**Product**
An indoor autonomous mobile robot with a two-level gravity roller rack, and the loading station at which it docks.

**Who needs it**
System integrators who equip assembly plants. People now push totes from store to line. Integrators also want to use the bare robot under equipment of their own.

**What it must do**
- Take four totes (400 x 300 x 220 mm, 15 kg each) from the station in one docking, with no person and no power at the station.
- Accept docking errors of 10 mm sideways and 8 mm lengthwise, and goods lying 40 mm off a tote's centre and 100 mm high.
- Let totes arrive at 0.4 m/s or less, and keep them aboard in any stop.
- Carry 250 kg on top, rack included.
- Drive at 1.8 m/s or more, and climb 5%.
- Run six hours between charges on our 48 V, 30 A floor charger (two contacts, 44 mm apart).

**Where it works**
- Dry, dusty factory floors, uneven by up to 15 mm from wheel to wheel; ground clearance at least 20 mm.
- Overall width up to 750 mm; it turns on the spot within 1,200 mm; loaded height up to 1,600 mm.
- Among people, to ISO 3691-4: it sees all round, and stops within 2 m of detecting someone.

**For the integrator**
- The rack comes off whole with hand tools.
- Network, emergency-stop circuit and a switched 24 V signal are available on top.
- Robot, station and empty totes weigh under 250 kg together.

**Business**
- 300 sets a year.
- Price about €25,000 a set; making cost at most €14,000.
- We have sheet-metal, machining, welding and assembly shops, and regular suppliers for castings, mouldings, extrusions, rubber, coatings and electronics.

## Design

**What the brief comes down to**

I plan for 95 kg of base plus 250 kg on top, so 345 kg. Empty, with its rack, the robot weighs about 140 kg. Three cases size most of it: the full robot on a 5% ramp, the full robot stopping for a person, and a badly placed tote crossing from a badly docked station.

**Decisions**

1. **One lane per level.** Two lanes side by side, even with the totes lengthwise, would take 2 x 324 mm between guides and 4 x 31 mm for rails, so 772 mm. The limit is 750 mm. One lane with rails, brackets and 45 mm profiles makes a 580 mm rack. The totes lie crosswise, two in a row, and take 596 mm of an 840 mm lane. The rest holds the lead-in and the backstops.

2. **Drive wheels on bogies.** Two driven wheels in the middle turn the robot on the spot.
   - Fixed rigidly among four castors, they would hang free over a 15 mm dip.
   - Springs could press them down. Stopping 345 kg at 1.6 m/s² takes 552 N, which at a friction of 0.5 needs 1,100 N on the wheels. That leaves an empty robot's castors only 270 N.
   - So each drive wheel shares a rocking arm with a front castor, and its load grows with the payload. The pivot is 115 mm ahead of the axle and the trailing castor touches down 260 mm ahead, so the wheel gets 145/260 = 56% of the pivot's load.
   - The pivot is only 46 mm above the floor. The rated 200 N of traction then shifts 200 x 46/260 = 35 N off the castor.
   - Rubber buffers end the swing at 5° each way, which allows 260 x sin 5° = 23 mm between the two wheels.

3. **Drives.** The ramp takes 345 x 9.81 x 0.05 = 169 N, and rolling at 2% another 68 N. That is 12 N m per wheel. A bought 48 V gearmotor gives 20 N m rated and 40 peak, and 191 rpm on a 200 mm wheel is 2.0 m/s. The wheel has its own double-row bearing, whose middle is 14 mm from the tyre's, so the gearbox shaft carries little but torque.

4. **Stops slower than the slope.** The lanes slope at 10°. A tote starts to slide uphill, out over the nose, at g x tan 10° = 1.7 m/s². The drives therefore ramp every safety stop at 1.6 m/s², which takes 2²/(2 x 1.6) = 1.25 m. A loss of power drops the brakes: 2 x 1.5 x 16/0.1 = 480 N, or up to 3.4 m/s² when empty, if the tyres grip. For that case, and for stops down a 5% ramp, where the lanes slope at only 7°, two counterweighted acetal pawls in each of the robot's lanes rise behind the totes.

5. **A cam releases the totes.** A powered latch would need wires, a supply and a signal at every station. Instead, a fixed wedge on the robot's nose runs over a roller on the station's gate and sinks the gate by 38 mm. Springs raise it when the robot leaves. Both lanes together ask for about 60 N of push. A 15° ramp would be gentler, but would widen the turning circle to about 1,275 mm. At 35° it is 1,090 mm.

6. **The crossing.** Ordinary end rollers would lie 121 mm apart across the gap. A tote's foot reaches 135 mm ahead of its centre, less 18 mm for goods 100 mm high on the slope, so it would tip in. A 16 mm roller at each lip cuts the gap to 61 mm, or 69 mm when docked 8 mm short. That leaves 48 mm for goods lying forward. The guides' noses flare by 12 mm a side. They accept a tote 30 mm off centre, and play plus docking error add up to 28 mm.

7. **Braked rollers.** Without them a tote could reach well over 1 m/s. Three in each robot lane and two in each station lane hold about 0.3 m/s. They stand 1 mm proud, so that they bear the tote.

8. **A slot all round for two scanners.** One front scanner would be blind behind. Two 275° scanners at opposite corners look out of a slot 200 mm above the floor. They hang head down, clear of the castors.

9. **A keel as backbone.** Two plate walls and a floor form a trough that holds the 130 mm wide battery and joins deck, bogies and rear castors. In reverse, a load centred 140 mm aft puts about 100 kg on each rear castor, which is rated for 150.

10. **Energy.** The battery holds 48 V x 34 Ah = 1.6 kWh. At 2% rolling resistance and 70% efficiency, the robot with full totes (200 kg) takes about 110 W at 2 m/s. The electrics take about 90 W, so it runs roughly eight hours.

**How each family is made at 300 a year**

- **Chassis and arms:** laser-cut S235, the chassis with tabs that locate it for welding, then powder coated. No patterns or large fixtures; pivot bores are reamed after welding.
- **Lanes:** 2 mm stainless sheet, laser-cut and bent, so that totes have no paint to wear off. The end plates and cams are stainless plate.
- **Rack and station frames:** sawn 45 mm aluminium profile with quick connectors, which integrators can rebuild.
- **Covers:** moulded PC-ABS. One mould makes all four lower corners and another all four upper ones, 1,200 a year each. This is how the cost aim pays for tooling. The scanner ways and button holes are cut afterwards.
- **Hubs, housings, pins:** turned.
- **Stop bars:** milled acetal, in which the steel gates slide dry.
- **Bought:** gearmotors, wheels, castors, battery, scanners, controllers, rollers, connectors.

**Cables**

Motor leads are tied to a post on the arm and another on the deck, and the bow between them takes the swing. The stop box's cable runs in a post's slot to one of three M12 sockets in a well in the top plate. No two of these take the same plug.

**Assembly and service**

1. Weld and coat the chassis and arms; ream the pivots.
2. Bolt on the rear castors. Build each bogie with motor, hub, wheel, weights and castor, and hang it on its pin.
3. Fit the upper corners, electronics and scanners, then the keel's equipment.
4. Slide in the battery from the rear; lay the base's remaining harnesses.
5. Fit the covers, bumpers and top plate.
6. Build the lanes and rack aside, and bolt the rack down with four M8 screws through holes in the lower lane beams.
7. Build the station, and set the slopes with a 5 mm pin.

The bumpers slide off outward with rack and scanners in place. A lid in the top plate opens over the fuses.

**Check against the brief**

The model that follows still lacks six things named below, without which it can't be released: the lane sensors, the gate catches, the larger battery, a lower scanning plane, weaker brakes and stronger rear castors.

| Target | Verdict |
|---|---|
| Four totes, no person or power | Met by layout; to be tested |
| Docking 10 mm sideways, 8 mm lengthwise | Met: 12 and 9 mm |
| Goods 40 mm off centre | Met: 48 mm |
| Arrival at 0.4 m/s | To be tested; rollers rated 0.3 |
| Totes stay aboard | Ramped stop holds on a level floor, by 8%; backstops, for ramps, uneven floors and power loss, to be tested |
| 250 kg on top | Rear castors bear about 100 of 150 kg at rest on a flat floor; braking and frame to be load-tested |
| 1.8 m/s, 5% ramp | Met: 2.0 m/s; 12 of 20 N m |
| Stop within 2 m | 1.25 m plus reaction; to be tested |
| ISO 3691-4 | Missed as drawn: the lying test body is 200 mm thick, and a plane at 200 mm only grazes it, so slot and scanners must come lower; the rest to be tested |
| Six hours; floor charger | About eight hours with totes, to be tested; missed narrowly with 250 kg on top (5.8 hours of nonstop driving), so the battery must grow to 40 Ah in the same case: 48 x 40/(68 x 2/0.7 + 90) = 6.8 hours, which a run at full load must confirm; contact spacing met: 2 x 22 = 44 mm |
| Width, turning circle, loaded height | Met: 673 of 750, 1,090 of 1,200, 1,400 of 1,600 mm; loaded station 1,560 mm high |
| Ground clearance 20 mm | Met on a flat floor: 25 mm |
| Floor uneven by 15 mm | Met within a bogie: 23 mm. On twisted floors one of the chassis's four supports can hang free. With the full load 140 mm aft, the bogies bear 345 - 200 = 145 kg, and one rear castor then up to (200 + 145)/2 = about 170 kg. That is over its 150, so the rear castors must be rated for 200 kg, and tested. Missed at the dock: the gate takes a robot 42 - 38 = 4 mm low, the step one 5 mm high, so each station's beams must be set along their posts to suit its floor |
| Dusty floors | Not shown: the circuit boards are bare, and a dust test must tell whether they need coating |
| Under 250 kg | 210 kg by estimate; to be weighed |
| Rack off whole; services on top | Met: four M8 screws and two plugs free it; three M12 sockets carry network, stop circuit and switched 24 V |
| Cost | Not costed; the cam release, shared moulds and laser-cut chassis serve it, but every part must be priced against the €14,000 before release |

**What I accept, and what must still change**

- The lanes have no sensors, and docking releases everything. The robot must arrive with empty lanes. Otherwise, or if someone refills the station while the robot is docked, a third tote can stop over the nose, where no backstop holds it, and fall: a sensor at the nose of each robot lane must bar driving off while a tote lies there, and its lead must unplug with the rack.
- Unloading needs a matching cam at the receiving station. As drawn, a hand can sink a gate too, and 30 kg of totes can then roll out over fingers and onto feet, so every gate needs a catch that only a cam frees; what this adds to the docking push has to be worked out.
- The cams reach 145 mm ahead of the base and above the scanners' plane, so the front fields must allow for them.
- If power fails at speed, the body can nod onto its buffers when the robot is empty or has totes on its upper lane only. I estimate that this begins at 3.1 and 2.75 m/s². The brakes can reach 3.4 and 480/170 = 2.8, so they must be weaker: 1.2 N m each would give 2.7 and 2.3.
- In reverse the brakes can lock the wheels, so speed there is held to 0.5 m/s.

design.py (build123d, millimetres) builds the pieces and their assembly, and ends with product, the parts list, where each made piece names the folder of its shop programs. Its other words: bodies: what moves as one, the first standing still; joins: how the copies of a body hold; joints: a tree, each at 0 in the pose drawn; stops: copies that meet at the end of a range; couples: gears, screws, belts and cables; followers: pushed along until they touch; rolls: how it runs on the floor; springs: their two ends; order: each copy with the way it comes from, and how far; show: about six seconds of the product at work; along: threaded on before the wire is fixed; carries: the load of its use; yearly: how many are made in a year; spec: the ratings, loads, sizes and flows of such a product; drives: what moves each axis; tools: tool points with their payload; harnesses: wires and cables with their ends, holds and runs, cut to length. Part 1 of 5:

FILE: design.py
"""Autonomous mobile robot with a two-level gravity roller rack, docked at its loading station.

The origin lies on the floor between the drive wheels. The robot's nose points to -x, its left side to -y.
"""
import math
from collections import defaultdict

from build123d import *


# ---------------------------------------------------------------- sizes
SIDES = {"left": -1, "right": 1}
PITCH = {3: 0.5, 4: 0.7, 5: 0.8, 6: 1, 8: 1.25, 10: 1.5, 12: 1.75}  # ISO 261 coarse
CLEAR = {3: 3.4, 4: 4.5, 5: 5.5, 6: 6.6, 8: 9, 10: 11, 12: 13.5}  # ISO 273 medium
NUTS = {4: (7, 3.2, 5), 5: (8, 4.7, 6.2), 8: (13, 6.8, 9.2)}  # across flats, height plain and with nylon insert
WASHERS, WIDE_WASHER = {5: (5.3, 10, 1), 8: (8.4, 16, 1.6)}, (4.3, 12, 1)  # ISO 7089 and ISO 7093
LEAD_IN = 0.5

# Skin of the base
BASE_L, BASE_W, BASE_H, CORNER_R, GROUND = 800, 580, 300, 90, 28
END_X, SIDE_Y = BASE_L / 2, BASE_W / 2
ARC_X, ARC_Y = END_X - CORNER_R, SIDE_Y - CORNER_R
TOP_T, TOP_INSET = 6, 2
WALL, DRAFT, SEAM, EDGE_R, INSIDE_R = 3, 1, 1, 4, 1.5
COVER_TOP = BASE_H - TOP_T - 0.5
SLOT_LOW, SLOT_HIGH, SLOT_DEPTH, SLOT_RISE = 186, 217, 55, 2  # the scanners' slot; it narrows by SLOT_RISE above and below
UPPER_RUN, LOWER_RUN = 91, 114  # straight part of the upper and the lower corner covers
BUMPER_LOW, BUMPER_EAR, EAR_RUN = 127, 108, 30
BUMPER_LIP = (4, 9)  # the lip at each end of a bumper widens upward, so that the mould's halves shut at a slant
SKIRT, REAR_SKIRT = (55, 18), (BUMPER_LOW, 38)  # height of the crease, and how far the skirt tucks in below it
SKIRT_RETURN, SKIRT_TAPER, LIP = 12, 7, 8
COVER_TABS, COVER_TAB_IN, COVER_TAB_W = (19, 81), 18, 14
COVER_SCREW_Z, BUMPER_SCREW_Z, BUMPER_SCREWS = 205, 198, (-88, -60, 60, 88)
BUMPER_TOP, HOOD_WAY = 206, 96  # a bumper slides off under the proximity sensors and past the scanner's hood, which it clears by 11
BUMPER_RIB_Y, BUMPER_RIB_W, BUMPER_RIB_TAB, BUMPER_RIB_TIP = 73, 18, 6, 38
SIDE_SCREWS, END_SCREWS, SIDE_LEAD, END_LEAD, LEAD_Z, LEAD_HOLE = (-130, 0, 130), (-66, 66), 160, 45, 194, 10
SIDE_RIBS, END_RIBS = (-165, -60, 60, 165), (-62, 62)
STAY_XS, STAY_Z, STAY_SEAT, STAY_POCKET, STAY_W, STAY_TAB, STAY_THREAD = (-145, 145), 42, 16, 9, 26, 12, 8  # two stays hold the lower edge of each side cover
LAMP_RUN, LAMP_Z, LAMP_W, LAMP_H, LAMP_R = 52, 236, 46, 26, 8
LENS_WALL, LENS_RIM, LENS_H = 2, 2, 4
GUIDE_T, STRIP_D, STRIP_H, STRIP_MARGIN = 3, 8, 9, 3
BUTTON_Z, BUTTON_ANGLES, BUTTON_D, BUTTON_L = 252, (19.5, 36.5, 53.5, 70.5), 16, 24
PANEL_H, PANEL_T, PANEL_SPAN, BUTTON_SEAT = 44, 2.5, 72, 90.5
CAMERA_WINDOW, CAMERA_WINDOW_Z = (76, 110), 121

# Chassis
PLATE, DECK_T, HEAVY = 4, 5, 8
DECK_Z, DECK_INSET = SLOT_HIGH + WALL, 10
DECK_TOP = DECK_Z + DECK_T
KEEL_Y, KEEL_FRONT, KEEL_REAR, KEEL_TOP_X, KEEL_NOSE_Z = 67, -366, 344, 310, 178
KEEL_OUT = KEEL_Y + PLATE
KEEL_TABS, TAB_L, BULKHEAD_PLAY = (-250, 20, 262), 30, 0.35
KEEL_WINDOW, KEEL_WINDOW_Z, KEEL_WINDOW_XS = (84, 110), 110, (-280, -34, 68, 170)
WAIST_IN, WAIST_Z = SLOT_DEPTH + WALL, SLOT_LOW - WALL
RACK_BOLT_X, THICK_WASHER = 190, (8.4, 21, 4)
PILLAR_H, PILLAR_SPIGOT = BASE_H - TOP_T - DECK_TOP, 10
RACK_PILLAR, PLATE_PILLAR = (20, 8, 22), (16, 6, 14)  # diameter, thread, its depth
PLATE_PILLARS = [(x, y) for x in (-372, 372) for y in (-94, 94)] + [(x, s * y) for x, y in ((0, 266), (-10, KEEL_OUT)) for s in (-1, 1)]
HATCH_X, HATCH = -150, (110, 90)

# Bogies and drives
WHEEL_D, WHEEL_W, TRACK, RIM_D = 200, 38, 400, 176
AXLE_Z = WHEEL_D / 2
# The drive wheels take 56% of the pivots' load and 41% of the loaded robot; further back, the body would nod sooner in a hard stop.
# The pivot lies under the motor, so that traction can't lift the castor, and its hangers are cranked round the tyre.
PIVOT_X, PIVOT_Z, PIVOT_D, BOGIE_SWING = -115, 46, 20, 5
ARM_Y, ARM_T, ARM_LOW, ARM_TAIL, FOOT_ROOT = 158, 12, 25, 185, -200
HANGER_X, HANGER_YS, HANGER_W, HANGER_LEAN = -160, (KEEL_OUT, 180), 56, 35
CROSS_WEB_H, CROSS_WEB_XS = 26, (HANGER_X, RACK_BOLT_X - HEAVY / 2)
BOSS_D, BOSS_Y, BOSS_L = 30, 81, 97
BUSH_D, BUSH_L, BUSH_FLANGE, BUSH_PRESS = 23, 20, (30, 1.5), 0.07
PIN_D, PIN_L, PIN_FLAT = PIVOT_D - 0.06, 126, 7
KEEPER_T, KEEPER_SCREW = 4, (11, 16)
PIN_SLOT = HANGER_YS[1] + HEAVY - KEEL_OUT
BUFFER_D, BUFFER_H, BUFFER_STUD, BUFFER_LEVER, HORN_W = 20, 10, 10, 157, 16
WEIGHT_T, WEIGHTS, WEIGHT_Z, WEIGHT_BOLTS = 5, 5, (62, 165), ((85, 114), (155, 114))
GEAR_RATIO, GEAR_HALF, GEAR_W, SPIGOT_D, GEAR_PCD, SHAFT_D = 16, 45, 80, 70, 84, 18
MOTOR_D, MOTOR_L, BRAKE_D, BRAKE_L, ENCODER_D, ENCODER_L = 76, 100, 70, 32, 50, 22
MOTOR_Y = ARM_Y - GEAR_W / 2
MOTOR_LEAD_X, BRAKE_LEAD_X, ENCODER_LEAD_X, LEAD_BOSS = -68, -168, -186, 4
MOTOR_WAY, SIGNAL_WAY, SIGNAL_WAY_X = (36, 36), (52, 36), -196
# Each drive's leads are tied to a post on the arm (x, z) and one on the deck (x, y); the bow between them takes the bogie's swing.
ARM_POSTS, DECK_POSTS = {"motor": (MOTOR_LEAD_X, 158), "signal": (ENCODER_LEAD_X, 166)}, {"motor": (-28, 133), "signal": (-188, 160)}
TIE_POST_D, TIE_POST_H, TIE_POST_STUD, DECK_POST_TURNS = 12, 36, 6, {"motor": 35, "signal": 105}
# along the axle, outward from the gearbox's face; the bearing is a 3206, the nut a KM6 with an MB6 tab washer, the key DIN 6885 A
BEARING_BORE, BEARING_D, BEARING_W, BEARING_AT = 30, 62, 23.8, 16
BEARING_END, BEARING_SEAT = BEARING_AT + BEARING_W, BEARING_D - 0.02  # N7
HOUSING_D, HOUSING_AT, HOUSING_LIP, CAP_T = 100, 7, 55, 4
HUB_AT, HUB_SHOULDER, HUB_FLANGE_D, HUB_FLANGE, HUB_PILOT, HUB_END = 5, 38, 66, (45, 55), 32, 62
TAB_WASHER, WASHER_TAB_W, WASHER_TAB_R, HUB_SLOT_W, HUB_SLOT_R = (30.2, 38, 1.25), 5, 12.5, 6, 12
HUB_RELIEF = (27.7, 2.5)  # it lies under washer and bearing, so that the whole nut sits on full thread
HUB_RELIEF_END = BEARING_AT - TAB_WASHER[2] + HUB_RELIEF[1]
LOCK_NUT_D, LOCK_NUT_T, LOCK_PITCH = 45, 7, 1.5
WEB_T, RING_T, WHEEL_PCD, WHEEL_SCREWS = 6, 4, 50, 6
KEY_W, KEY_L, KEY_AT, KEY_SEAT, KEY_WAY = 6, 32, 36, 3.5, 2.8

# Castors
CASTOR_X, CASTOR_Y, CASTOR_D, CASTOR_W, CASTOR_TRAIL, CASTOR_TYRE = 300, 190, 125, 34, 40, 8
CASTOR_H, CASTOR_PLATE, CASTOR_HOLES = 143, 86, 64

# Equipment in the base
BATTERY, BATTERY_X = (440, 130, 126), -92
BATTERY_END, FLOOR_TOP = BATTERY_X + BATTERY[0], GROUND + PLATE
DOCK_Z, DOCK, DOCK_SCREW, DOCK_BACK = 120, (70, 44), 47, BATTERY_X - PLATE - 16
DOCK_BUSH_D, DOCK_BUSH_LIP = 12, 2  # the plug floats by 1.5 on two rubber bushes
LATCH_Z, LATCH_SCREW_X, LATCH_GAP, LATCH_FOAM = 80, 328, 7, (110, 20, 10)  # the foam presses the battery home
PAD_X, PAD_Y, PAD, PAD_STUD, PAD_WINDOW = -180, 22, (60, 30, 6), 18, (72, 88)
PAD_BLOCK, PAD_BLOCK_SCREW, LUG_T, LUG_L, LUG_D = (90, 124, 8), 53, 1, 20, 6.5
PAD_POST = (6, 12, PAD_BLOCK[2] + 2)
SPEAKER_X, SPEAKER_SCREW = -275, 38
CAMERA_AT, CAMERA_TILT, CAMERA_TOE, CAMERA_WEB, CAMERA_WING, CAMERA_SEAT, CAMERA_HOLES = (-346, 0, 106), 10, 28, 16, 34, 20, 45
CAMERA, CAMERA_FOOT_SCREWS, BRACKET_T = (25, 25, 90), (-343, -328), 3
SCAN_Z, SCANNER_IN, SCANNER_W, SCANNER_H, SCANNER_HOOD, SCANNER_BEVEL = 200, 69, 101, 80, 42, 20
SCANNER_TOP = SCAN_Z + 55
SCANNER_SCREWS, SCANNER_RISER, SCANNER_FOOT = [(x, y) for x in (-25, 15) for y in (-22, 22)], -56, (-72, 27)
LAMP_BOARD, LAMP_BOARD_IN, LAMP_BOARD_HOLES, BOARD_T, SPACER_H = (44, 36), 31, [(-17, 8), (17, 8)], 1.6, 8
BOARD_CORNER = 3
SENSOR_WAY = -29  # hole for the proximity sensor's lead, behind its lamp board
POWER_BOARD, POWER_BOARD_AT = (160, 96), (140, 108)
POWER_BOARD_HOLES = [(x, y) for x in (-75, 0, 75) for y in (-43, 43)]
TRAY_T = 6
TRAY_TOP = DECK_TOP + TRAY_T
EAR_T, EAR_L = 4, 12
# name: size, the axis along which its two ears lie, and the middle of each copy's underside
UNITS = {
    "Computer": ((100, 124, 50), "y", [(-330, 0, DECK_TOP)]),
    "Router": ((70, 80, 32), "y", [(-280, 158, DECK_TOP)]),
    "Motor controller": ((154, 60, 45), "x", [(-122, -220, DECK_TOP), (-122, 220, DECK_TOP)]),
    "Safety controller": ((100, 90, 45), "y", [(140, -135, TRAY_TOP)]),
    "Main fuse": ((50, 20, 36), "x", [(-45, -26, TRAY_TOP)]),
    "Board fuse": ((40, 20, 36), "x", [(-52, 34, TRAY_TOP)]),
    "Distribution block": ((50, 40, 42), "x", [(25, 16, TRAY_TOP)]),
    "Contactor": ((56, 44, 42), "x", [(236, 16, TRAY_TOP), (132, 16, TRAY_TOP)]),
    "Precharge resistor": ((50, 16, 20), "x", [(132, -30, TRAY_TOP)]),
    "Shunt regulator": ((40, 44, 45), "x", [(-128, -120, DECK_TOP)]),
    "Charge diode": ((40, 36, 30), "x", [(-128, 116, DECK_TOP)]),
}
# unit: {socket: plug, face, distance from the face's middle, height}
PORTS = {
    "Computer": {"scanner": ("RJ45", "-y", 32, 34), "router": ("RJ45", "+x", 46, 14), "left camera": ("USB-A", "+x", -22, 36), "right camera": ("USB-A", "+x", 22, 36),
                 "supply": ("Micro-Fit 2x2", "+x", 48, 36), "battery": ("JST XH 2", "+x", 0, 36), "audio": ("JST PH 2", "+x", 10, 14), "top": ("RJ45", "-y", 32, 14)},
    "Router": {"computer": ("RJ45", "+x", -28, 16), "supply": ("JST XH 2", "+x", -8, 16), "scanner": ("RJ45", "+x", 12, 16)},
    "Motor controller": {"motor": ("MR60", "+x", 0, 35), "supply": ("XT60", "+x", -16, 17), "control": ("Micro-Fit 2x5", "+x", 16, 17),
                         "encoder": ("Micro-Fit 2x5", "-x", 0, 37), "brake": ("JST XH 2", "-x", 0, 24)},
    "Safety controller": {"front scanner": ("Micro-Fit 2x6", "-x", -28, 12), "left drive": ("Micro-Fit 2x5", "-x", -28, 33), "stop loop": ("JST XH 6", "-x", 3, 14),
                          "spot": ("Micro-Fit 2x2", "-x", 28, 14), "right drive": ("Micro-Fit 2x5", "+y", -36, 20), "contactors": ("Micro-Fit 2x4", "+y", 0, 34),
                          "supply": ("JST XH 4", "+y", 36, 14), "rear scanner": ("Micro-Fit 2x6", "+x", 30, 14), "release": ("JST XH 2", "+x", 4, 28),
                          "buttons": ("JST PH 6", "+x", -28, 22), "shunt": ("JST PH 2", "-x", 28, 33)},
    "Main fuse": {"in": ("ferrule", "-x", 0, 16), "out": ("ferrule", "+x", 0, 16)},
    "Board fuse": {"in": ("ferrule", "+x", 4, 14), "out": ("ferrule", "+x", 4, 30)},
    "Distribution block": {"plus": ("ferrule", "+x", 0, 26), "minus": ("ferrule", "-x", 0, 16), "left": ("XT60", "-y", 0, 30), "right": ("XT60", "+y", -10, 16),
                           "return": ("ferrule", "+y", 14, 34), "shunt": ("XT60", "-x", -8, 33)},
    "Contactor": {"in": ("ferrule", "+x", 0, 26), "out": ("ferrule", "-x", 0, 26), "coil": ("Micro-Fit 2x2", "-y", 0, 34),
                  "tap in": ("ferrule", "+x", -15, 14), "tap out": ("ferrule", "-x", -15, 14)},
    "Precharge resistor": {"in": ("ferrule", "+x", 0, 14), "out": ("ferrule", "-x", 0, 14)},
    "Shunt regulator": {"bus": ("XT60", "+y", 0, 34), "thermal": ("JST PH 2", "+x", 15, 36)},
    "Charge diode": {"in": ("ferrule", "-y", -13, 22), "out": ("ferrule", "-y", 13, 22)},
}
# Every fuse that is ever changed stands in one of these, under the fuse lid.
FUSE_CAPS = {"Main fuse": 1, "Board fuse": 1, "Distribution block": 3}
# plug: width, height and depth of its socket
MOUTHS = {"RJ45": (13.5, 13, 13), "USB-A": (16, 8, 12), "USB-C": (12, 6.5, 6.5), "XT60": (15.5, 8.2, 8), "MR60": (19, 8, 8), "ferrule": (4, 4, 10),
          **{f"Micro-Fit 2x{n}": (3 * n + 0.9, 6.9, 6) for n in (2, 4, 5, 6)}, **{f"JST XH {n}": (2.5 * n + 2.3, 5.7, 5) for n in (2, 4, 6)},
          **{f"JST PH {n}": (2 * n + 1.8, 4.5, 4.5) for n in (2, 6)}, "JST GH 3": (4.95, 4.2, 3)}
# name: x from, x to, y from, y to, its units, its screws
TRAYS = {
    "Power tray": (-86, 282, -46, 46, ("Main fuse", "Board fuse", "Distribution block", "Contactor", "Precharge resistor"), [(-76, -2), (85, -36), (270, -36)]),
    "Control tray": (84, 196, -196, -74, ("Safety controller",), [(96, -187), (184, -83)]),
}
# Three M12 sockets, no two of which take the same plug, stand in a sealed well, with a finger's room round each plug.
SOCKET_X, SOCKET_Y, SOCKET_PITCH, SOCKET_RISER, SOCKET_FOOT = -234, -100, 40, -268, -282
SOCKETS = {piece: SOCKET_Y + k * SOCKET_PITCH for k, piece in enumerate(("Network socket", "Top socket", "Signal socket"), -1)}
SOCKET_Z, SOCKET_WELL, GASKET_W, GASKET_T = BASE_H - TOP_T - 2, (SOCKET_PITCH, 3 * SOCKET_PITCH), 6, 3
SOCKET_HALF, SWITCH = 12, (48, 40, 40)
SOCKET_SCREWS = [(SOCKET_FOOT, SOCKET_Y + y) for y in (-15, 15)]
FUSE_HATCH, FUSE_HATCH_X, FUSE_LID_RIM = (160, 96), -10, 14
FUSE_LID_SCREWS = [(FUSE_HATCH_X + e * (FUSE_HATCH[0] + FUSE_LID_RIM) / 2, 0) for e in (-1, 1)]
LID, LID_RIM, LID_MAGNETS, MAGNET = (128, 48), 4, [(-52, 15), (52, -15)], (10, 3)
SERVICE_X, SERVICE_Z, RELEASE_Y, SERVICE_SCREWS = 370, 256, -42, [(355, -45), (355, 45)]
THIN = 2
# rows of cable tie bridges in the deck: first, last and count
TIES = {"front scanner": ((-205, -174), (-45, -174), 3), "board fuse": ((235, 53), (35, 53), 3), "rear scanner": ((316, 52), (316, -30), 2), "network": ((170, 170), (-130, 170), 4),
        "stop loop": ((-165, -84), (-65, -84), 2), "top": ((-165, -58), (-85, -58), 2), "battery": ((75, -58), (215, -58), 2),
        "computer": ((-35, 84), (-150, 84), 2), "router": ((-30, 150), (-170, 150), 2),
        "left supply": ((25, -120), (25, -145), 2), "right supply": ((15, 105), (15, 130), 2), "right drive": ((42, 100), (42, 135), 2),
        "rear lamps": ((294, 22), (294, -40), 2), "left lamps": ((130, -246), (30, -246), 2), "right lamps": ((130, 246), (30, 246), 2),
        "power button": ((290, -125), (290, -150), 2)}

# Rack: 45 series profile with slot 10
P, P_R, SLOT_W, SLOT_LIP, SLOT_ROOM, SLOT_FLOOR, CORE_D = 45, 3, 10, 4.5, 20, 8, 10.2
RACK_L, RACK_W, RACK_TOP, END_CAP_T = 720, 580, 1320, 4
FRAME_Y, POST_X = (RACK_W - P) / 2, (RACK_L - P) / 2
POST_L, BEAM_L, CROSS_L = RACK_TOP - BASE_H - 2 * P, RACK_L - 2 * P, RACK_W - 2 * P
BARREL_D, BARREL_AT, BARREL_L, ANCHOR_D, ANCHOR_TIP = 13, 22.5, 42, 10, 8
BOLT_WAY = 14  # the rack's bolts and their driver pass through the lane beams, so that it lifts off whole

# Lanes: x runs downhill from the pivot bolt, z stands square to the rollers
SLOPE, TILT_LIMIT, LEVELS = 10, 16, {"lower": 566, "upper": 1166}
ROLLER_D, ROLLER_L, ROLLER_PITCH, ROLLER_Z, ROLLER_MARGIN, ROLLER_PLAY = 40, 418, 54, -30, 42, 0.3
ROLLER_AXLE, AXLE_FLATS, AXLE_END = 8, 6, 215.5  # the flats drop into the rails' slots and take the brakes' torque
ROLLERS = {"robot": 15, "station": 13}
# Brake rollers lie at most a tote's length apart and stand 1 proud, so that they bear the tote and slow it to 0.3 m/s
BRAKE_ROLLER_D, BRAKE_ROLLERS = 42, {"robot": (2, 6, 11), "station": (6, 11)}
LANE_HALF = {where: (count - 1) * ROLLER_PITCH / 2 + ROLLER_MARGIN for where, count in ROLLERS.items()}
LANE_Y, FLANGE_Y, RAIL_TOP, RAIL_LOW, GUIDE_TOP, GUIDE_R, GUIDE_SCREW = 212, 243, -14, -74, 20, 12, (75, 230)
# The noses of the robot's guides are bent out, and lead the totes in when it docks to one side
FLARE_L, FLARE_ANGLE, FLARE_LOW, FLARE_RELIEF = 70, 10, -8, 6
AXLE_SHOULDER = LANE_Y - ROLLER_PLAY
# A slim roller on each side of the handover shortens the totes' leap to 61
GAP_ROLLER_D, GAP_ROLLER_IN = 16, 12
GAP_ROLLER_Z = ROLLER_Z + (ROLLER_D - GAP_ROLLER_D) / 2
CLAMP_Z, BRACKET_H, BRACKET_W, BRACKET_HEAD, BRACKET_FOOT, BRACKET_SCREW = -58, 132, 76, 16, 38, 24
BRACKET_Y = RACK_W / 2 - P
SPACER_D, SPACER_L = 16, BRACKET_Y - LANE_Y - THIN
INDEX_Z, INDEX_D = -44, 5  # a setting pin through bracket and rail finds the slope
TIE, TIE_Z, TIE_XS, TIE_VENT = (30, 15, 1.5), -60, {"robot": (-185, 185), "station": (-306, 130)}, 4  # tubes welded between the rails

# Totes: smooth walls, and under the collar a set-back band that holds the grips
TOTE, TOTE_R, TOTE_FOOT, TOTE_FLOOR = (298, 398, 220), 20, 8, 11
TOTE_INSETS = {"foot": 14, "low": 6, "high": 1, "band": 6, "inside": 10}
TOTE_BAND, TOTE_PANEL, TOTE_GRIP, TOTE_GRIP_Z, TOTE_SILL = (166, 198), 270, (138, 28), 177, 5
TOTES = {"upper first": ("upper", -118), "upper second": ("upper", -479), "lower first": ("lower", 20), "lower second": ("lower", -280)}
REELS = {"Reel": (112, 184, (30, -46)), "Small reel": (116, 146, (-74, -122))}  # diameter, height, place in the tote

# Tote stops, measured from the lane's low end: a gate slides in two grooved bars on the end plate, and stands 30 above the rollers
STOP_PLATE, STOP_PLATE_TOP, STOP_PLATE_R = (450, 90), -24, 16
STOP_BAR, STOP_BAR_Y, STOP_BAR_TOP = (20, 40, 100), 60, -26
STOP_BAR_SCREW_Y, STOP_BAR_SCREW_ZS = 93, (-38, -102)
GATE_HEAD, GATE_TOP, GATE_X = 136, 20, PLATE + (STOP_BAR[0] - PLATE) / 2
GATE_W, GATE_ARCH, GATE_ARCH_TOP, GATE_PLAY, GATE_STROKE = 172, 84, -74, 0.25, 42
GATE_GROOVE = (PLATE + 2 * GATE_PLAY, GATE_W / 2 + 2 * GATE_PLAY - STOP_BAR_Y)  # width and depth
# A buffer on a pin ends the stroke both ways in a slot of the end plate; its flange lies captive between gate and plate
GATE_PIN, GATE_PIN_Z = (10, 20), -48
GATE_BUFFER_BORE, GATE_BUFFER_D, GATE_BUFFER_FLANGE = GATE_PIN[0] - 0.3, 22, (30, 7)
# A spring in the bore of each bar lifts the gate; together they give 26 N shut and 44 N open, against its weight of 7 N
GATE_SPRING, GATE_SPRING_BORE, GATE_SPRING_Y, GATE_SPRING_ZS = (0.9, 10), 10.5, 73, (-116, -32)  # wire and outside; its lower and upper seat
GATE_SPRING_L = GATE_SPRING_ZS[1] - GATE_SPRING_ZS[0]
# The roller between the gate's legs is wide enough for docking 30 to either side
FOLLOWER_D, FOLLOWER_L, FOLLOWER_END, FOLLOWER_SCREW_Y, FOLLOWER_AT = 20, 80, 58, 50, Vector(GATE_X - AXLE_FLATS / 2, 0, -140)

# Backstops: two pawls at the ends of a shorter roller fold under the totes and rise behind them
BACKSTOP_ROLLER, BACKSTOP_Y, BACKSTOP_T, BACKSTOP_UP, BACKSTOP_PLAY = 4, 170, 10, 80, 0.4
BACKSTOP_FINGER, BACKSTOP_TIP, BACKSTOP_HUB, BACKSTOP_TAIL = 38, 3, 11, 32
BACKSTOP_HEEL = LANE_HALF["robot"] + TIE_XS["robot"][0] - TIE[0] / 2 - ROLLER_MARGIN - (BACKSTOP_ROLLER - 1) * ROLLER_PITCH
# the finger's angle to the lane under a tote, and where it would meet the next roller
BACKSTOP_FOLDED = math.degrees(math.asin((BRAKE_ROLLER_D / 2 - BACKSTOP_TIP) / BACKSTOP_FINGER))
BACKSTOP_FLAT = math.degrees(math.acos((BACKSTOP_FINGER ** 2 + ROLLER_PITCH ** 2 - (ROLLER_D / 2 + BACKSTOP_TIP) ** 2) / (2 * BACKSTOP_FINGER * ROLLER_PITCH)))
ROD_D, COLLAR_D, COLLAR_L = 12, 28, 11
SHORT_SLEEVE_D, SHORT_SLEEVE_HALF = 15, BACKSTOP_Y - BACKSTOP_T / 2 - ROLLER_PLAY - COLLAR_L
SHORT_ROLLER_L = 300

# Station
STATION_X, STATION_L, STATION_TOP, HANDOVER_STEP = -810, 605, 1465, 5
STATION_RISE = -STATION_X * math.tan(math.radians(SLOPE)) + HANDOVER_STEP
SMALL_CASTOR_D, SMALL_CASTOR_W, SMALL_CASTOR_H, SMALL_TRAIL, FOOT_PLATE_T, POST_THREAD = 75, 25, 110, 28, 12, 28
STATION_FOOT = SMALL_CASTOR_H + FOOT_PLATE_T
STATION_POST_L, STATION_BEAM_L, STATION_POST_X = STATION_TOP - P - STATION_FOOT, STATION_L - 4 * P, STATION_L / 2 - P
STATION_CROSS_ZS = (STATION_FOOT + P / 2, 440)
SMALL_CASTOR_HEADINGS = {(-1, -1): 10, (1, -1): -20, (-1, 1): 10, (1, 1): 0}
MARKER_W, MARKER_H, MARKER_Z, MARKER_CROP, MARKER_V, MARKER_SCREW = 390, 180, 65, (30, 70), (40, 70), 85
STATION_END = (Rot(0, -SLOPE, 0) * Pos(STATION_X, 0, STATION_RISE) * Rot(0, SLOPE, 0) * Pos(LANE_HALF["station"], 0)).position  # seen from the robot's lane

# Release cams: a wedge under the nose plate of each of the robot's lanes runs over the station's roller, and sinks its gate by 38
NOSE_PLATE_H, CAM_H, CAM_DWELL, CAM_RAMP, CAM_NOSE_R, CAM_RISER = 86, 48, (-48, -15), 35, 4, (16, 54)
CAM_SEAT = Pos(-LANE_HALF["robot"] - PLATE, 0, STOP_PLATE_TOP - NOSE_PLATE_H) * Rot(0, -SLOPE, 0)  # level with the floor
GATE_DROP = ((CAM_SEAT.inverse() * Pos(STATION_END + FOLLOWER_AT)).position.Z + FOLLOWER_D / 2 + CAM_H) / math.cos(math.radians(SLOPE))

# Stop box and warning spot
STOP_BOX, STOP_BOX_Z, STOP_BOX_SCREWS = (72, 108, 56), 1139, [(x, y) for x in (-28, 28) for y in (-46, 46)]
CABLE_CLIP_ZS, CABLE_IN_SLOT, RACK_CABLE_D = (960, 700, 440), 3.5, 6
BOX_PLATE, BOX_PLATE_BOLT, MUSHROOM_UP, RESET_UP = (92, 130, 4), 84, 21, -21
BOX_PLATE_SCREW, STOP_BOX_SEAM = (-28, 64), 14
SPOT_Z, SPOT_DIP, SPOT_D, SPOT_L = 1120, 40, 40, 40  # its light falls on the floor 1.3 m ahead
CROSS_CLIP_YS = (130, -30)  # the spot's cable lies in the slot of the front cross member


# ---------------------------------------------------------------- features that many pieces share
X, Y, Z = Vector(1, 0, 0), Vector(0, 1, 0), Vector(0, 0, 1)
CUT, KEEP = Mode.SUBTRACT, Mode.INTERSECT
ON_FLOOR = (Align.CENTER, Align.CENTER, Align.MIN)
LEAN = math.tan(math.radians(DRAFT))


def polar(radius, angle):
    return radius * math.cos(math.radians(angle)), radius * math.sin(math.radians(angle))


def bolt_circle(diameter, count, start=0):
    return [polar(diameter / 2, start + k * 360 / count) for k in range(count)]


def square(pitch, x=0, y=0):
    return [(x + i * pitch / 2, y + j * pitch / 2) for i in (-1, 1) for j in (-1, 1)]


def facing(point, way, across=None):
    """A place whose z axis points along way."""
    way = Vector(way)
    across = across or (Y if abs(way.normalized().X) > 0.9 else X)
    return Plane(origin=point, z_dir=way, x_dir=way.cross(Vector(across)).cross(way)).location


def block(x0, x1, y0, y1, z0, z1, mode=Mode.ADD):
    with Locations(((x0 + x1) / 2, (y0 + y1) / 2, (z0 + z1) / 2)):
        Box(abs(x1 - x0), abs(y1 - y0), abs(z1 - z0), mode=mode)


def rod(diameter, start, way, length, mode=Mode.ADD):
    with Locations(facing(start, way)):
        Cylinder(diameter / 2, length, align=ON_FLOOR, mode=mode)


def disc(diameter, z0, z1, mode=Mode.ADD):
    rod(diameter, (0, 0, z0), Z, z1 - z0, mode)


def holes(diameter, points, way, depth):
    with Locations(*[facing(point, way) for point in points]):
        Cylinder(diameter / 2, depth, align=ON_FLOOR, mode=CUT)


def countersinks(thread, points, way):
    """Seats for ISO 10642 heads; way points into the piece."""
    with Locations(*[facing(point, way) for point in points]):
        Cone(1.12 * thread, thread / 2, 0.62 * thread, align=ON_FLOOR, mode=CUT)


def outline(points):
    """A closed sketch through (x, y) or (x, y, corner radius)."""
    with BuildSketch() as sketch:
        with BuildLine():
            Polyline([p[:2] for p in points], close=True)
        make_face()
        for x, y, radius in (p for p in points if len(p) == 3):
            fillet(sketch.vertices().sort_by_distance((x, y, 0))[0], radius)
    return sketch.sketch


def rounded(width, height, radius, x=0, y=0):
    with BuildSketch() as sketch:
        with Locations((x, y)):
            RectangleRounded(width, height, radius)
    return sketch.sketch


def folded(points, thickness, radius):
    """The section of a bent sheet whose middle line runs through points."""
    line = [Vector(*p) for p in points]
    ways = [(b - a).normalized() for a, b in zip(line, line[1:])]
    faces = {1: [], -1: []}
    for point, before, after in zip(line, [ways[0], *ways], [*ways, ways[-1]]):
        mitre, turn = Z.cross(before + after) / (1 + before.dot(after)), before.cross(after).Z
        for side, face in faces.items():
            corner = point + mitre * (side * thickness / 2)
            face.append((corner.X, corner.Y, radius + thickness * (turn * side < 0)) if abs(turn) > 1e-6 else (corner.X, corner.Y))
    return outline(faces[-1] + faces[1][::-1])


def prism(sketch, axis, start, end, mode=Mode.ADD):
    """Extrudes a sketch along "x" (drawn in y, z), "y" (drawn in x, z) or "z" (drawn in x, y)."""
    plane, way = {"x": (Plane.YZ.offset(start), X), "y": (Plane.XZ.offset(-start), Y), "z": (Plane.XY.offset(start), Z)}[axis]
    extrude(plane * sketch, amount=end - start, dir=way, mode=mode)


def turned(points, mode=Mode.ADD):
    """Revolves a profile of (diameter, z) about the z axis."""
    revolve(Plane.XZ * outline([(p[0] / 2, *p[1:]) for p in points]), Axis.Z, mode=mode)


def lofted(sections, mode=Mode.ADD, plane=Plane.XY):
    """A ruled loft through (height, sketch)."""
    loft([(plane.offset(height) * sketch).face() for height, sketch in sections], ruled=True, mode=mode)


def hexagon(across_flats):
    with BuildSketch() as sketch:
        RegularPolygon(across_flats / 2, 6, major_radius=False)
    return sketch.sketch


def make_ring(bore, outside, length):
    with BuildPart() as ring:
        disc(outside, 0, length)
        disc(bore, 0, length, CUT)
    return ring.part


def spot(place, x=0, y=0, z=0):
    return (place * Pos(x, y, z)).position


def heading(place, way=Z):
    return spot(place, *way) - place.position


# Each corner's frame stands on the floor under the centre of its arc, with +x and +y pointing out of the base.
CORNERS = {"rear right": Pos(ARC_X, ARC_Y), "front right": Pos(-ARC_X, ARC_Y) * Rot(0, 0, 90),
           "front left": Pos(-ARC_X, -ARC_Y) * Rot(0, 0, 180), "rear left": Pos(ARC_X, -ARC_Y) * Rot(0, 0, 270)}
# A corner's two lamps, with +y pointing out of the base.
LAMP_FRAMES = (Pos(-LAMP_RUN, CORNER_R), Pos(CORNER_R, -LAMP_RUN) * Rot(0, 0, -90))
LAMPS = {f"{corner} {k}": place * lamp for corner, place in CORNERS.items() for k, lamp in zip("ab", LAMP_FRAMES)}
LAMP_BOARDS = {name: place * Pos(0, -LAMP_BOARD_IN, DECK_TOP + SPACER_H) for name, place in LAMPS.items()}
LENS_SEAT = Pos(0, -WALL - (COVER_TOP - LAMP_Z) * LEAN, LAMP_Z) * Rot(-90 - DRAFT, 0, 0)
TAB_SPOTS = [p for run in COVER_TABS for p in ((-run, CORNER_R - COVER_TAB_IN), (CORNER_R - COVER_TAB_IN, -run))]
SCANNER_OFF = CORNER_R - SCANNER_IN
SCANNERS = {corner: CORNERS[corner] * Pos(SCANNER_OFF, SCANNER_OFF) * Rot(0, 0, 45) for corner in ("front left", "rear right")}
BUTTON_FRAMES = [Rot(0, 0, angle) * Pos(0, 0, BUTTON_Z) * facing((0, 0, 0), X) for angle in BUTTON_ANGLES]
WAIST_CORNER = CORNER_R - WAIST_IN
WAIST_DIAGONAL, WAIST_WING = (WAIST_CORNER - LOWER_RUN) / math.sqrt(2), (WAIST_CORNER + LOWER_RUN) / math.sqrt(2)
BUMPER_RIB_X = WAIST_DIAGONAL - PLATE - BUMPER_RIB_W
STAY_TAB_Y, STAY_FOOT = SIDE_Y - WAIST_IN - PLATE - STAY_W / 2, (SIDE_Y - STAY_SEAT - WALL, STAY_Z, 0)
CAMERA_FRAME = Pos(*CAMERA_AT) * Rot(0, CAMERA_TILT, 0)
CAMERAS = {side: CAMERA_FRAME * Pos(0, s * CAMERA_WEB) * Rot(0, 0, s * CAMERA_TOE) * Pos(-BRACKET_T / 2, s * CAMERA_SEAT) for side, s in SIDES.items()}
CAMERA_PORT = facing((0, 0, -37), X)
SPOT_AIM = Pos(-38, 0, 20) * Rot(0, -SPOT_DIP, 0)
# The seats of a bogie's buffers in the plane of its arm; each lies flat on the cross web at one end of the swing.
BUFFER_SEATS = {e: Pos(PIVOT_X, PIVOT_Z, ARM_T / 2) * Rot(0, 0, -e * BOGIE_SWING) * facing((HANGER_X - PIVOT_X + e * (HEAVY / 2 + BUFFER_H), BUFFER_LEVER), X * -e)
                for e in (-1, 1)}
RACK_BOLTS = [(x, y) for x in (-RACK_BOLT_X, RACK_BOLT_X) for y in (-FRAME_Y, FRAME_Y)]
DECK_POST_SPOTS = [(x, s * y) for x, y in DECK_POSTS.values() for s in (-1, 1)]
COVERS = {"left": Pos(0, -SIDE_Y) * Rot(0, 0, 90), "right": Pos(0, SIDE_Y) * Rot(0, 0, -90), "front": Pos(-END_X, 0), "rear": Pos(END_X, 0) * Rot(0, 0, 180)}
STRIP_LEADS = {name: COVERS[name] * facing((SLOT_DEPTH, y, LEAD_Z), X) for name, y in zip(COVERS, (-SIDE_LEAD, SIDE_LEAD, END_LEAD, END_LEAD))}
STRIP_WAYS = {"left": (SIDE_LEAD, -210), "right": (SIDE_LEAD, 210), "front": (-322, 90), "rear": (322, -90)}


def ear_spots(name):
    """A cased unit's two screws, from its middle."""
    (length, width, _), axis, _ = UNITS[name]
    return [(s * (length + EAR_L) / 2, 0) if axis == "x" else (0, s * (width + EAR_L) / 2) for s in (-1, 1)]


def port_frame(name, port):
    """A socket's mouth on a cased unit: z points out, x along its row of pins."""
    (length, width, _), (_, face, along, height) = UNITS[name][0], PORTS[name][port]
    s = int(face[0] + "1")
    return facing((s * length / 2, along, height), X * s) if face[1] == "x" else facing((along, s * width / 2, height), Y * s)


def socket_mouth(plug, frame):
    width, height, depth = MOUTHS[plug]
    with Locations(frame):
        Box(width + 0.4, height + 0.4, 2 * depth, mode=CUT)
    if plug != "ferrule":
        with Locations(frame * Pos(0, 0, -depth)):
            Box(width - 4, 1, depth - 1, align=ON_FLOOR)  # its contacts


def tie_slots():
    """A cable that runs along x is tied to the bridge between them."""
    with BuildSketch() as sketch:
        with Locations((0, -5), (0, 5)):
            SlotOverall(9, 4)
    return sketch.sketch


def tie_bridges(row):
    """Their x axes point along the cable."""
    first, last, count = TIES[row]
    span = Vector(last) - Vector(first)
    return [facing(Vector(first) + span * (k / (count - 1)), Z, span) for k in range(count)]


def deck_post(lead, s):
    """Its x axis points along the cable."""
    (x, y), turn = DECK_POSTS[lead], DECK_POST_TURNS[lead]
    return Pos(x, s * y, DECK_TOP) * Rot(0, 0, s * turn)


def arm_post(lead, s):
    x, z = ARM_POSTS[lead]
    return facing((x, s * ARM_Y, z), Y * -s, Z)


def unit_screws(*names):
    return [(x + dx, y + dy) for name in names for x, y, _ in UNITS[name][2] for dx, dy in ear_spots(name)]


# ---------------------------------------------------------------- covers
def corner_plan(inset, run, back=None):
    """A corner seen from above: it ends run behind the arc's centre and is closed by a diagonal."""
    out, back = CORNER_R - inset, WAIST_CORNER if back is None else back
    return outline([(-run, back), (back, -run), (out, -run), (out, out, out), (-run, out)])


def corner_cover_body():
    shrink = (COVER_TOP - SLOT_HIGH) * LEAN
    with BuildPart() as body:
        lofted([(SLOT_HIGH, corner_plan(shrink, UPPER_RUN - shrink, WAIST_CORNER + shrink)), (COVER_TOP, corner_plan(0, UPPER_RUN))])
        rim = body.edges().group_by(Axis.Z)[0]
        fillet([e for e in rim if max(e.center().X, e.center().Y) > CORNER_R - LIP or e.geom_type != GeomType.LINE and e.center().X > 0 < e.center().Y], EDGE_R)
    return body.part


def make_corner_cover():
    shrink = (COVER_TOP - DECK_Z) * LEAN
    with BuildPart() as cover:
        add(corner_cover_body())
        lofted([(DECK_Z, corner_plan(WALL + shrink, UPPER_RUN - WALL - shrink, 0)), (COVER_TOP, corner_plan(WALL, UPPER_RUN - WALL, 0))], CUT)
        lofted([(SLOT_HIGH, corner_plan(LIP, LOWER_RUN, 0)), (COVER_TOP, corner_plan(LIP - shrink, LOWER_RUN, 0))], CUT)
        for run in COVER_TABS:  # tabs under the deck
            along, across = (-run - COVER_TAB_W / 2, -run + COVER_TAB_W / 2), (CORNER_R - COVER_TAB_IN - 7, CORNER_R - LIP + 1)
            block(*along, *across, SLOT_HIGH, DECK_Z)
            block(*across, *along, SLOT_HIGH, DECK_Z)
        holes(CLEAR[4], [(x, y, SLOT_HIGH) for x, y in TAB_SPOTS], Z, WALL)
        for lamp in LAMP_FRAMES:
            extrude(lamp * LENS_SEAT * Pos(0, 0, -1) * rounded(LAMP_W + 0.4, LAMP_H + 0.4, LAMP_R + 0.2), amount=WALL + 2, dir=heading(lamp, Y), mode=CUT)
    return cover.part


def make_button_corner():
    with BuildPart() as cover:
        add(make_corner_cover())
        with Locations(*[frame * Pos(0, 0, CORNER_R) for frame in BUTTON_FRAMES]):
            Cylinder(BUTTON_D / 2 + 0.25, 2 * LIP, mode=CUT)
    return cover.part


def make_button_panel():
    low, high = BUTTON_Z - PANEL_H / 2, BUTTON_Z + PANEL_H / 2
    r_low, r_high = (CORNER_R - (COVER_TOP - z) * LEAN for z in (low, high))
    with BuildPart() as panel:
        turned([(2 * r_low, low), (2 * (r_low + PANEL_T), low), (2 * (r_high + PANEL_T), high), (2 * r_high, high)])
        window = rounded(2 * polar(CORNER_R, PANEL_SPAN / 2)[1], PANEL_H - 2, 12)
        extrude(Rot(0, 0, 45) * facing((0, 0, BUTTON_Z), X) * window, amount=2 * CORNER_R, mode=KEEP)
        with Locations(*[frame * Pos(0, 0, BUTTON_SEAT) for frame in BUTTON_FRAMES]):
            Cylinder(BUTTON_D / 2 + 0.25, 2 * LIP, mode=CUT)
            Cylinder(BUTTON_D / 2 + 3, PANEL_T, align=ON_FLOOR, mode=CUT)
    return panel.part


def bumper_body():
    shrink = (SLOT_LOW - BUMPER_EAR) * LEAN
    with BuildPart() as body:
        lofted([(BUMPER_EAR, corner_plan(0, LOWER_RUN, WAIST_CORNER - 2 * shrink)), (SLOT_LOW, corner_plan(shrink, LOWER_RUN - shrink, WAIST_CORNER - shrink + 0.12))])
        rim = body.edges().group_by(Axis.Z)[-1]
        fillet([e for e in rim if max(e.center().X, e.center().Y) > CORNER_R - LIP or e.geom_type != GeomType.LINE and e.center().X > 0 < e.center().Y], EDGE_R)
    return body.part


def bumper_moulding():
    """All four corners come from one mould."""
    shrink, top = (WAIST_Z - BUMPER_EAR) * LEAN, BUMPER_TOP
    with BuildPart() as hollow:
        lofted([(BUMPER_EAR, corner_plan(WALL, LOWER_RUN - WALL, 0)), (WAIST_Z, corner_plan(WALL + shrink, LOWER_RUN - WALL - shrink, 0))])
        fillet(hollow.edges().group_by(Axis.Z)[-1], INSIDE_R)
    with BuildPart() as bumper:
        add(bumper_body())
        add(hollow.part, mode=CUT)
        lofted([(z, corner_plan(lip, 2 * LOWER_RUN, 0)) for z, lip in zip((BUMPER_EAR, WAIST_Z), BUMPER_LIP)], CUT)
        arch = [(z, outline([(-run, -run), (LOWER_RUN, -run), (LOWER_RUN, LOWER_RUN), (-run, LOWER_RUN)]))
                for z, run in ((BUMPER_EAR, LOWER_RUN - LIP), (BUMPER_LOW, LOWER_RUN - EAR_RUN))]
        lofted(arch, CUT)  # the castor swings under this arch
        back = WAIST_DIAGONAL + 0.1
        upstand = outline([(back, SLOT_LOW), (back + WALL, SLOT_LOW - 1), (back + 2 * WALL, SLOT_LOW), (back + WALL, SLOT_LOW, INSIDE_R),
                           (back + WALL - 0.3, top), (back + 0.3, top)])
        extrude(Rot(0, 0, 45) * (Plane.XZ * upstand), amount=WAIST_WING - 6, both=True)
    return bumper.part


def make_corner_bumper():
    with BuildPart() as bumper:
        add(bumper_moulding())
        holes(CLEAR[4], [spot(Rot(0, 0, 45), WAIST_DIAGONAL, y, BUMPER_SCREW_Z) for y in BUMPER_SCREWS], X + Y, 2 * WALL)
    return bumper.part


def make_scanner_bumper():
    with BuildPart() as bumper:
        add(make_corner_bumper())
        with BuildSketch(Plane.XY.offset(WAIST_Z)):  # open at the back for the scanner's hood
            SlotCenterPoint((-CORNER_R, -CORNER_R), (SCANNER_OFF, SCANNER_OFF), HOOD_WAY)
        extrude(amount=BUMPER_TOP - WAIST_Z, mode=CUT)
    return bumper.part


def cover_section(skirt):
    """Outside and inside of a side or end cover as (depth behind the face, z), from the top lip to the bottom one."""
    crease, tuck = skirt
    outside = [(LIP, COVER_TOP), (0, COVER_TOP - 0.2, 1), (0, SLOT_HIGH, EDGE_R), (SLOT_DEPTH, SLOT_HIGH - SLOT_RISE, INSIDE_R), (SLOT_DEPTH, SLOT_LOW + SLOT_RISE, INSIDE_R),
               (0, SLOT_LOW, 2), (0, crease, 8), (tuck, GROUND + 0.3, 5), (tuck + SKIRT_RETURN, GROUND)]
    inside = [(LIP, COVER_TOP - WALL + 0.3), (WALL, COVER_TOP - WALL), (WALL, SLOT_HIGH + WALL - 0.1, 1), (WAIST_IN, SLOT_HIGH - SLOT_RISE + WALL - 0.1, INSIDE_R + WALL),
              (WAIST_IN, SLOT_LOW + SLOT_RISE - WALL + 0.1, INSIDE_R + WALL), (WALL, SLOT_LOW - WALL + 0.1, 1), (WALL, crease + 0.8, 5),
              (tuck + 1.8, GROUND + WALL + 0.4, 2), (tuck + SKIRT_RETURN, GROUND + WALL - 0.3)]
    return outside, inside

def straight_cover(half, screws, lead, ribs, skirt):
    """A side or end cover between corners whose arcs begin at y = +-half. Its face lies at x = 0, and +x points into the base."""
    def front(grow):
        upper, lower = half - UPPER_RUN - SEAM + grow, half - LOWER_RUN - SEAM + grow
        edge = [(lower - SKIRT_TAPER, GROUND - 1), (lower, BUMPER_EAR), (lower, SLOT_HIGH - 5 - grow), (upper, SLOT_HIGH - 5 - grow), (upper, BASE_H)]
        return outline(edge + [(-y, z) for y, z in edge[::-1]])

    outside, inside = cover_section(skirt)
    with BuildPart() as rib:
        lofted([(1, outline([(-1, 0), (1, 0), (1, BASE_H), (-1, BASE_H)])), (16, outline([(-0.7, 0), (0.7, 0), (0.7, BASE_H), (-0.7, BASE_H)]))], plane=Plane.YZ)
        prism(outline([(2, skirt[0] + 6), (12, skirt[0] + 26), (12, SLOT_LOW - 1), (2, SLOT_LOW - 1)]), "y", -WALL, WALL, KEEP)
    with BuildPart() as cover:
        prism(outline(outside + inside[::-1]), "y", -half, half)
        lofted([(-1, front(0)), (WAIST_IN + 1, front(0.7))], KEEP, Plane.YZ)
        with Locations(*[(0, y) for y in ribs]):
            add(rib.part)
        holes(CLEAR[4], [(SLOT_DEPTH, y, COVER_SCREW_Z) for y in screws], X, WALL)
        holes(LEAD_HOLE + 1.4, [(WAIST_IN, y, LEAD_Z) for y in (-lead, lead)], -X, WALL + INSIDE_R)
    return cover.part


def stay_cups(diameter, depth):
    """Drafted plugs that reach from a side cover's face toward its stays."""
    with BuildPart() as cups:
        with Locations(*[facing((0, y, STAY_Z), X) for y in STAY_XS]):
            Cone(diameter / 2 + depth * LEAN, diameter / 2, depth, align=ON_FLOOR)
    return cups.part


def make_side_cover():
    crease, tuck = SKIRT
    with BuildPart() as bosses:
        add(stay_cups(STAY_POCKET + 5, STAY_SEAT + WALL))
        prism(outline([(WALL / 2, crease), (tuck + WALL / 2, GROUND), (2 * tuck, GROUND), (2 * tuck, crease)]), "y", -ARC_X, ARC_X, KEEP)
    with BuildPart() as cover:
        add(straight_cover(ARC_X, SIDE_SCREWS, SIDE_LEAD, SIDE_RIBS, SKIRT))
        add(bosses.part)
        add(stay_cups(STAY_POCKET, STAY_SEAT), mode=CUT)  # the lower screws lie sunk in the skirt's tuck
        holes(CLEAR[4], [(STAY_SEAT, y, STAY_Z) for y in STAY_XS], X, WALL)
    return cover.part


def make_rear_cover():
    with BuildPart() as cover:
        add(straight_cover(ARC_Y, END_SCREWS, END_LEAD, END_RIBS, REAR_SKIRT))
        for rim, depth in ((LID_RIM, WALL / 2), (0, WALL)):
            prism(Pos(0, SERVICE_Z) * lid_plan(rim), "x", 0, depth, CUT)
    return cover.part


def lid_plan(grow):
    return rounded(LID[0] + 2 * grow, LID[1] + 2 * grow, 4 + grow)


def make_service_lid():
    """It lies flush over battery switch and brake release, and its magnets hold to the service panel."""
    reach = END_X - SERVICE_X - MAGNET[1]
    with BuildPart() as boss:
        turned([(6, -WALL), (MAGNET[0] + 0.6, -WALL), (MAGNET[0], -reach), (6.6, -reach)])
    with BuildPart() as lid:
        prism(lid_plan(LID_RIM - 0.4), "z", -WALL / 2, 0)
        prism(lid_plan(-0.25), "z", -WALL, 0)
        with Locations(*LID_MAGNETS):
            add(boss.part)
        prism(rounded(24, 2 * LID_RIM - 1, 2, 0, -LID[1] / 2 - LID_RIM), "z", -WALL, 0, CUT)  # nail notch
    return lid.part


def make_lid_magnet():
    with BuildPart() as magnet:
        disc(MAGNET[0], 0, MAGNET[1])
    return magnet.part


def make_front_cover():
    with BuildPart() as cover:
        add(straight_cover(ARC_Y, END_SCREWS, END_LEAD, END_RIBS, SKIRT))
        prism(rounded(*CAMERA_WINDOW, 8, 0, CAMERA_WINDOW_Z), "x", 0, WALL, CUT)
    return cover.part


def make_camera_glass():
    with BuildPart() as glass:
        prism(rounded(CAMERA_WINDOW[0] + 24, CAMERA_WINDOW[1] + 12, 8), "z", 0, THIN)
    return glass.part


def make_lamp_lens():
    def plan(inset):
        return rounded(LAMP_W - 2 * inset, LAMP_H - 2 * inset, LAMP_R - inset)

    with BuildPart() as lens:
        prism(rounded(LAMP_W + 6 * LENS_RIM, LAMP_H + 2 * LENS_RIM, 3), "z", -LENS_WALL, 0)
        lofted([(0, plan(0)), (LENS_H, plan(0.2))])
        lofted([(-LENS_WALL, plan(LENS_WALL)), (LENS_H - LENS_WALL, plan(LENS_WALL + 0.2))], CUT)
    return lens.part


def strip_half(half):
    return half - LOWER_RUN - STRIP_MARGIN


def light_guide(half):
    """It lies on the floor of the scanner slot, lit from its inner edge."""
    with BuildPart() as guide:
        prism(rounded(SLOT_DEPTH - STRIP_D - 3, 2 * strip_half(half), 2, (SLOT_DEPTH - STRIP_D + 1) / 2), "z", 0, GUIDE_T)
    return guide.part


def make_side_light_guide():
    return light_guide(ARC_X)


def make_end_light_guide():
    return light_guide(ARC_Y)


def make_status_strip(half, lead):
    with BuildPart() as strip:
        block(SLOT_DEPTH - STRIP_D - 0.5, SLOT_DEPTH - 0.5, -strip_half(half), strip_half(half), 0, STRIP_H)
        chamfer(strip.edges().filter_by(Axis.Y).group_by(Axis.X)[-1], 1)
        for y in (-lead, lead):
            socket_mouth("JST GH 3", facing((SLOT_DEPTH - 0.5, y, LEAD_Z - SLOT_LOW - SLOT_RISE), X))
    return strip.part


def make_top_plate():
    with BuildPart() as plate:
        prism(rounded(BASE_L - 2 * TOP_INSET, BASE_W - 2 * TOP_INSET, CORNER_R - TOP_INSET), "z", 0, TOP_T)
        prism(rounded(*SOCKET_WELL, 12, SOCKET_X, SOCKET_Y), "z", 0, TOP_T, CUT)  # over the sockets
        prism(rounded(*FUSE_HATCH, 12, FUSE_HATCH_X), "z", 0, TOP_T, CUT)  # over the fuses
        holes(4, FUSE_LID_SCREWS, Z, TOP_T)
        holes(CLEAR[8], RACK_BOLTS, Z, TOP_T)
        holes(CLEAR[6], PLATE_PILLARS, Z, TOP_T)
        countersinks(6, [(x, y, TOP_T) for x, y in PLATE_PILLARS], -Z)
    return plate.part


def make_fuse_lid():
    with BuildPart() as lid:
        prism(rounded(*(size + 2 * FUSE_LID_RIM for size in FUSE_HATCH), 12, FUSE_HATCH_X), "z", 0, THIN)
        holes(CLEAR[4], FUSE_LID_SCREWS, Z, THIN)
    return lid.part


# ---------------------------------------------------------------- chassis
def scanner_plan(grow=0, reach=None):
    """The scanner's body seen from above, looking along +x; with reach, a notch that is open that way."""
    half, back = SCANNER_W / 2 + grow, SCANNER_BEVEL
    nose = [(reach, -half), (reach, half)] if reach else [(half, -half, half - 0.5), (half, half, half - 0.5)]
    return outline([(-half, back - half), (back - half, -half), *nose, (back - half, half), (-half, half - back)])


def make_deck():
    lamp_holes = [spot(board, x, y) for board in LAMP_BOARDS.values() for x, y in LAMP_BOARD_HOLES]
    lead_holes = [spot(board, 0, SENSOR_WAY) for board in LAMP_BOARDS.values()]
    m4 = [*unit_screws("Computer", "Router", "Motor controller", "Shunt regulator", "Charge diode"), *SERVICE_SCREWS, *SOCKET_SCREWS, *DECK_POST_SPOTS,
          *[p for tray in TRAYS.values() for p in tray[5]], *[spot(corner, *p) for corner in CORNERS.values() for p in TAB_SPOTS]]
    with BuildPart() as deck:
        with BuildSketch():
            RectangleRounded(BASE_L - 2 * DECK_INSET, BASE_W - 2 * DECK_INSET, CORNER_R - DECK_INSET)
            with Locations((HATCH_X, 0)):
                RectangleRounded(*HATCH, 16, mode=CUT)
            for x, way in ((MOTOR_LEAD_X, MOTOR_WAY), (SIGNAL_WAY_X, SIGNAL_WAY)):
                with Locations((x, -MOTOR_Y), (x, MOTOR_Y)):
                    RectangleRounded(*way, 16, mode=CUT)
            with Locations(*[(x, s * (KEEL_Y + DECK_T / 2)) for x in KEEL_TABS for s in (-1, 1)]):
                Rectangle(TAB_L + 0.3, DECK_T + 0.3, mode=CUT)
            with Locations(*[place * Rot(0, 0, 45) * Pos(BUMPER_RIB_X + BUMPER_RIB_TAB / 2, s * (BUMPER_RIB_Y + PLATE / 2)) for place in CORNERS.values() for s in (-1, 1)]):
                Rectangle(BUMPER_RIB_TAB + 0.3, PLATE + 0.3, mode=CUT)
            with Locations(*[(x, s * STAY_TAB_Y) for x in STAY_XS for s in (-1, 1)]):
                Rectangle(HEAVY + 0.3, STAY_TAB + 0.3, mode=CUT)
            with Locations(*[place for row in TIES for place in tie_bridges(row)]):
                add(tie_slots(), mode=CUT)
        extrude(amount=DECK_T)
        for place in SCANNERS.values():
            prism(place * scanner_plan(2, CORNER_R), "z", 0, DECK_T, CUT)
            holes(5, [spot(place, SCANNER_FOOT[0], s * SCANNER_FOOT[1]) for s in (-1, 1)], Z, DECK_T)
        holes(3, [(POWER_BOARD_AT[0] + x, POWER_BOARD_AT[1] + y) for x, y in POWER_BOARD_HOLES], Z, DECK_T)
        holes(4, m4, Z, DECK_T)
        holes(7, [p for tray in TRAYS.values() for p in unit_screws(*tray[4])], Z, DECK_T)  # room for the tips of the trays' screws
        holes(PILLAR_SPIGOT, RACK_BOLTS + PLATE_PILLARS, Z, DECK_T)
        holes(CLEAR[3], [(p.X, p.Y) for p in lamp_holes], Z, DECK_T)
        holes(LEAD_HOLE, [*[(p.X, p.Y) for p in lead_holes], *STRIP_WAYS.values()], Z, DECK_T)
    return deck.part


def make_keel_wall():
    with BuildPart() as wall:
        prism(outline([(KEEL_REAR, GROUND), (KEEL_REAR, KEEL_NOSE_Z, 6), (KEEL_TOP_X, KEEL_NOSE_Z, 4), (KEEL_TOP_X, DECK_Z),
                       (-KEEL_TOP_X, DECK_Z), (-KEEL_TOP_X, KEEL_NOSE_Z, 4), (KEEL_FRONT, KEEL_NOSE_Z, 6), (KEEL_FRONT, GROUND)]), "z", 0, PLATE)
        for x in KEEL_TABS:
            block(x - TAB_L / 2, x + TAB_L / 2, DECK_Z, DECK_TOP - 0.5, 0, PLATE)
        for x in KEEL_WINDOW_XS:  # windows for hands and air
            prism(rounded(*KEEL_WINDOW, 16, x, KEEL_WINDOW_Z), "z", 0, PLATE, CUT)
        holes(4, [(LATCH_SCREW_X, LATCH_Z)], Z, PLATE)
        holes(PIVOT_D + 3, [(PIVOT_X, PIVOT_Z)], Z, PLATE)  # drill and reamer run out here
    return wall.part


def make_keel_floor():
    with BuildPart() as floor:
        block(KEEL_FRONT, KEEL_REAR, -KEEL_Y, KEEL_Y, 0, PLATE)
        prism(rounded(*PAD_WINDOW, 6, PAD_X), "z", 0, PLATE, CUT)
        with Locations((BATTERY_X - PLATE / 2, 0)):  # places the bulkhead
            Box(PLATE + 2 * BULKHEAD_PLAY, TAB_L + 2 * BULKHEAD_PLAY, PLATE, align=ON_FLOOR, mode=CUT)
        for x in (30, 150, 270):
            prism(rounded(90, 70, 16, x), "z", 0, PLATE, CUT)
        holes(9, [(SPEAKER_X + x, y) for x, y in [(0, 0), *bolt_circle(32, 6)]], Z, PLATE)
        holes(4, [(x, s * y) for x, y in ((SPEAKER_X, SPEAKER_SCREW), (PAD_X, PAD_BLOCK_SCREW)) for s in (-1, 1)], Z, PLATE)
        holes(CLEAR[4], [(x, 0) for x in CAMERA_FOOT_SCREWS], Z, PLATE)
    return floor.part


def make_keel_bulkhead():
    with BuildPart() as bulkhead:
        block(-KEEL_Y, KEEL_Y, FLOOR_TOP, KEEL_NOSE_Z, 0, PLATE)
        block(-TAB_L / 2, TAB_L / 2, GROUND + 0.5, FLOOR_TOP, 0, PLATE)
        prism(rounded(DOCK[0] + 4, DOCK[1] + 4, 3, 0, DOCK_Z), "z", 0, PLATE, CUT)
        holes(4, [(-DOCK_SCREW, DOCK_Z), (DOCK_SCREW, DOCK_Z)], Z, PLATE)
    return bulkhead.part


def make_keel_tie():
    with BuildPart() as tie:
        Box(CASTOR_PLATE, 2 * KEEL_Y, PLATE, align=ON_FLOOR)
    return tie.part
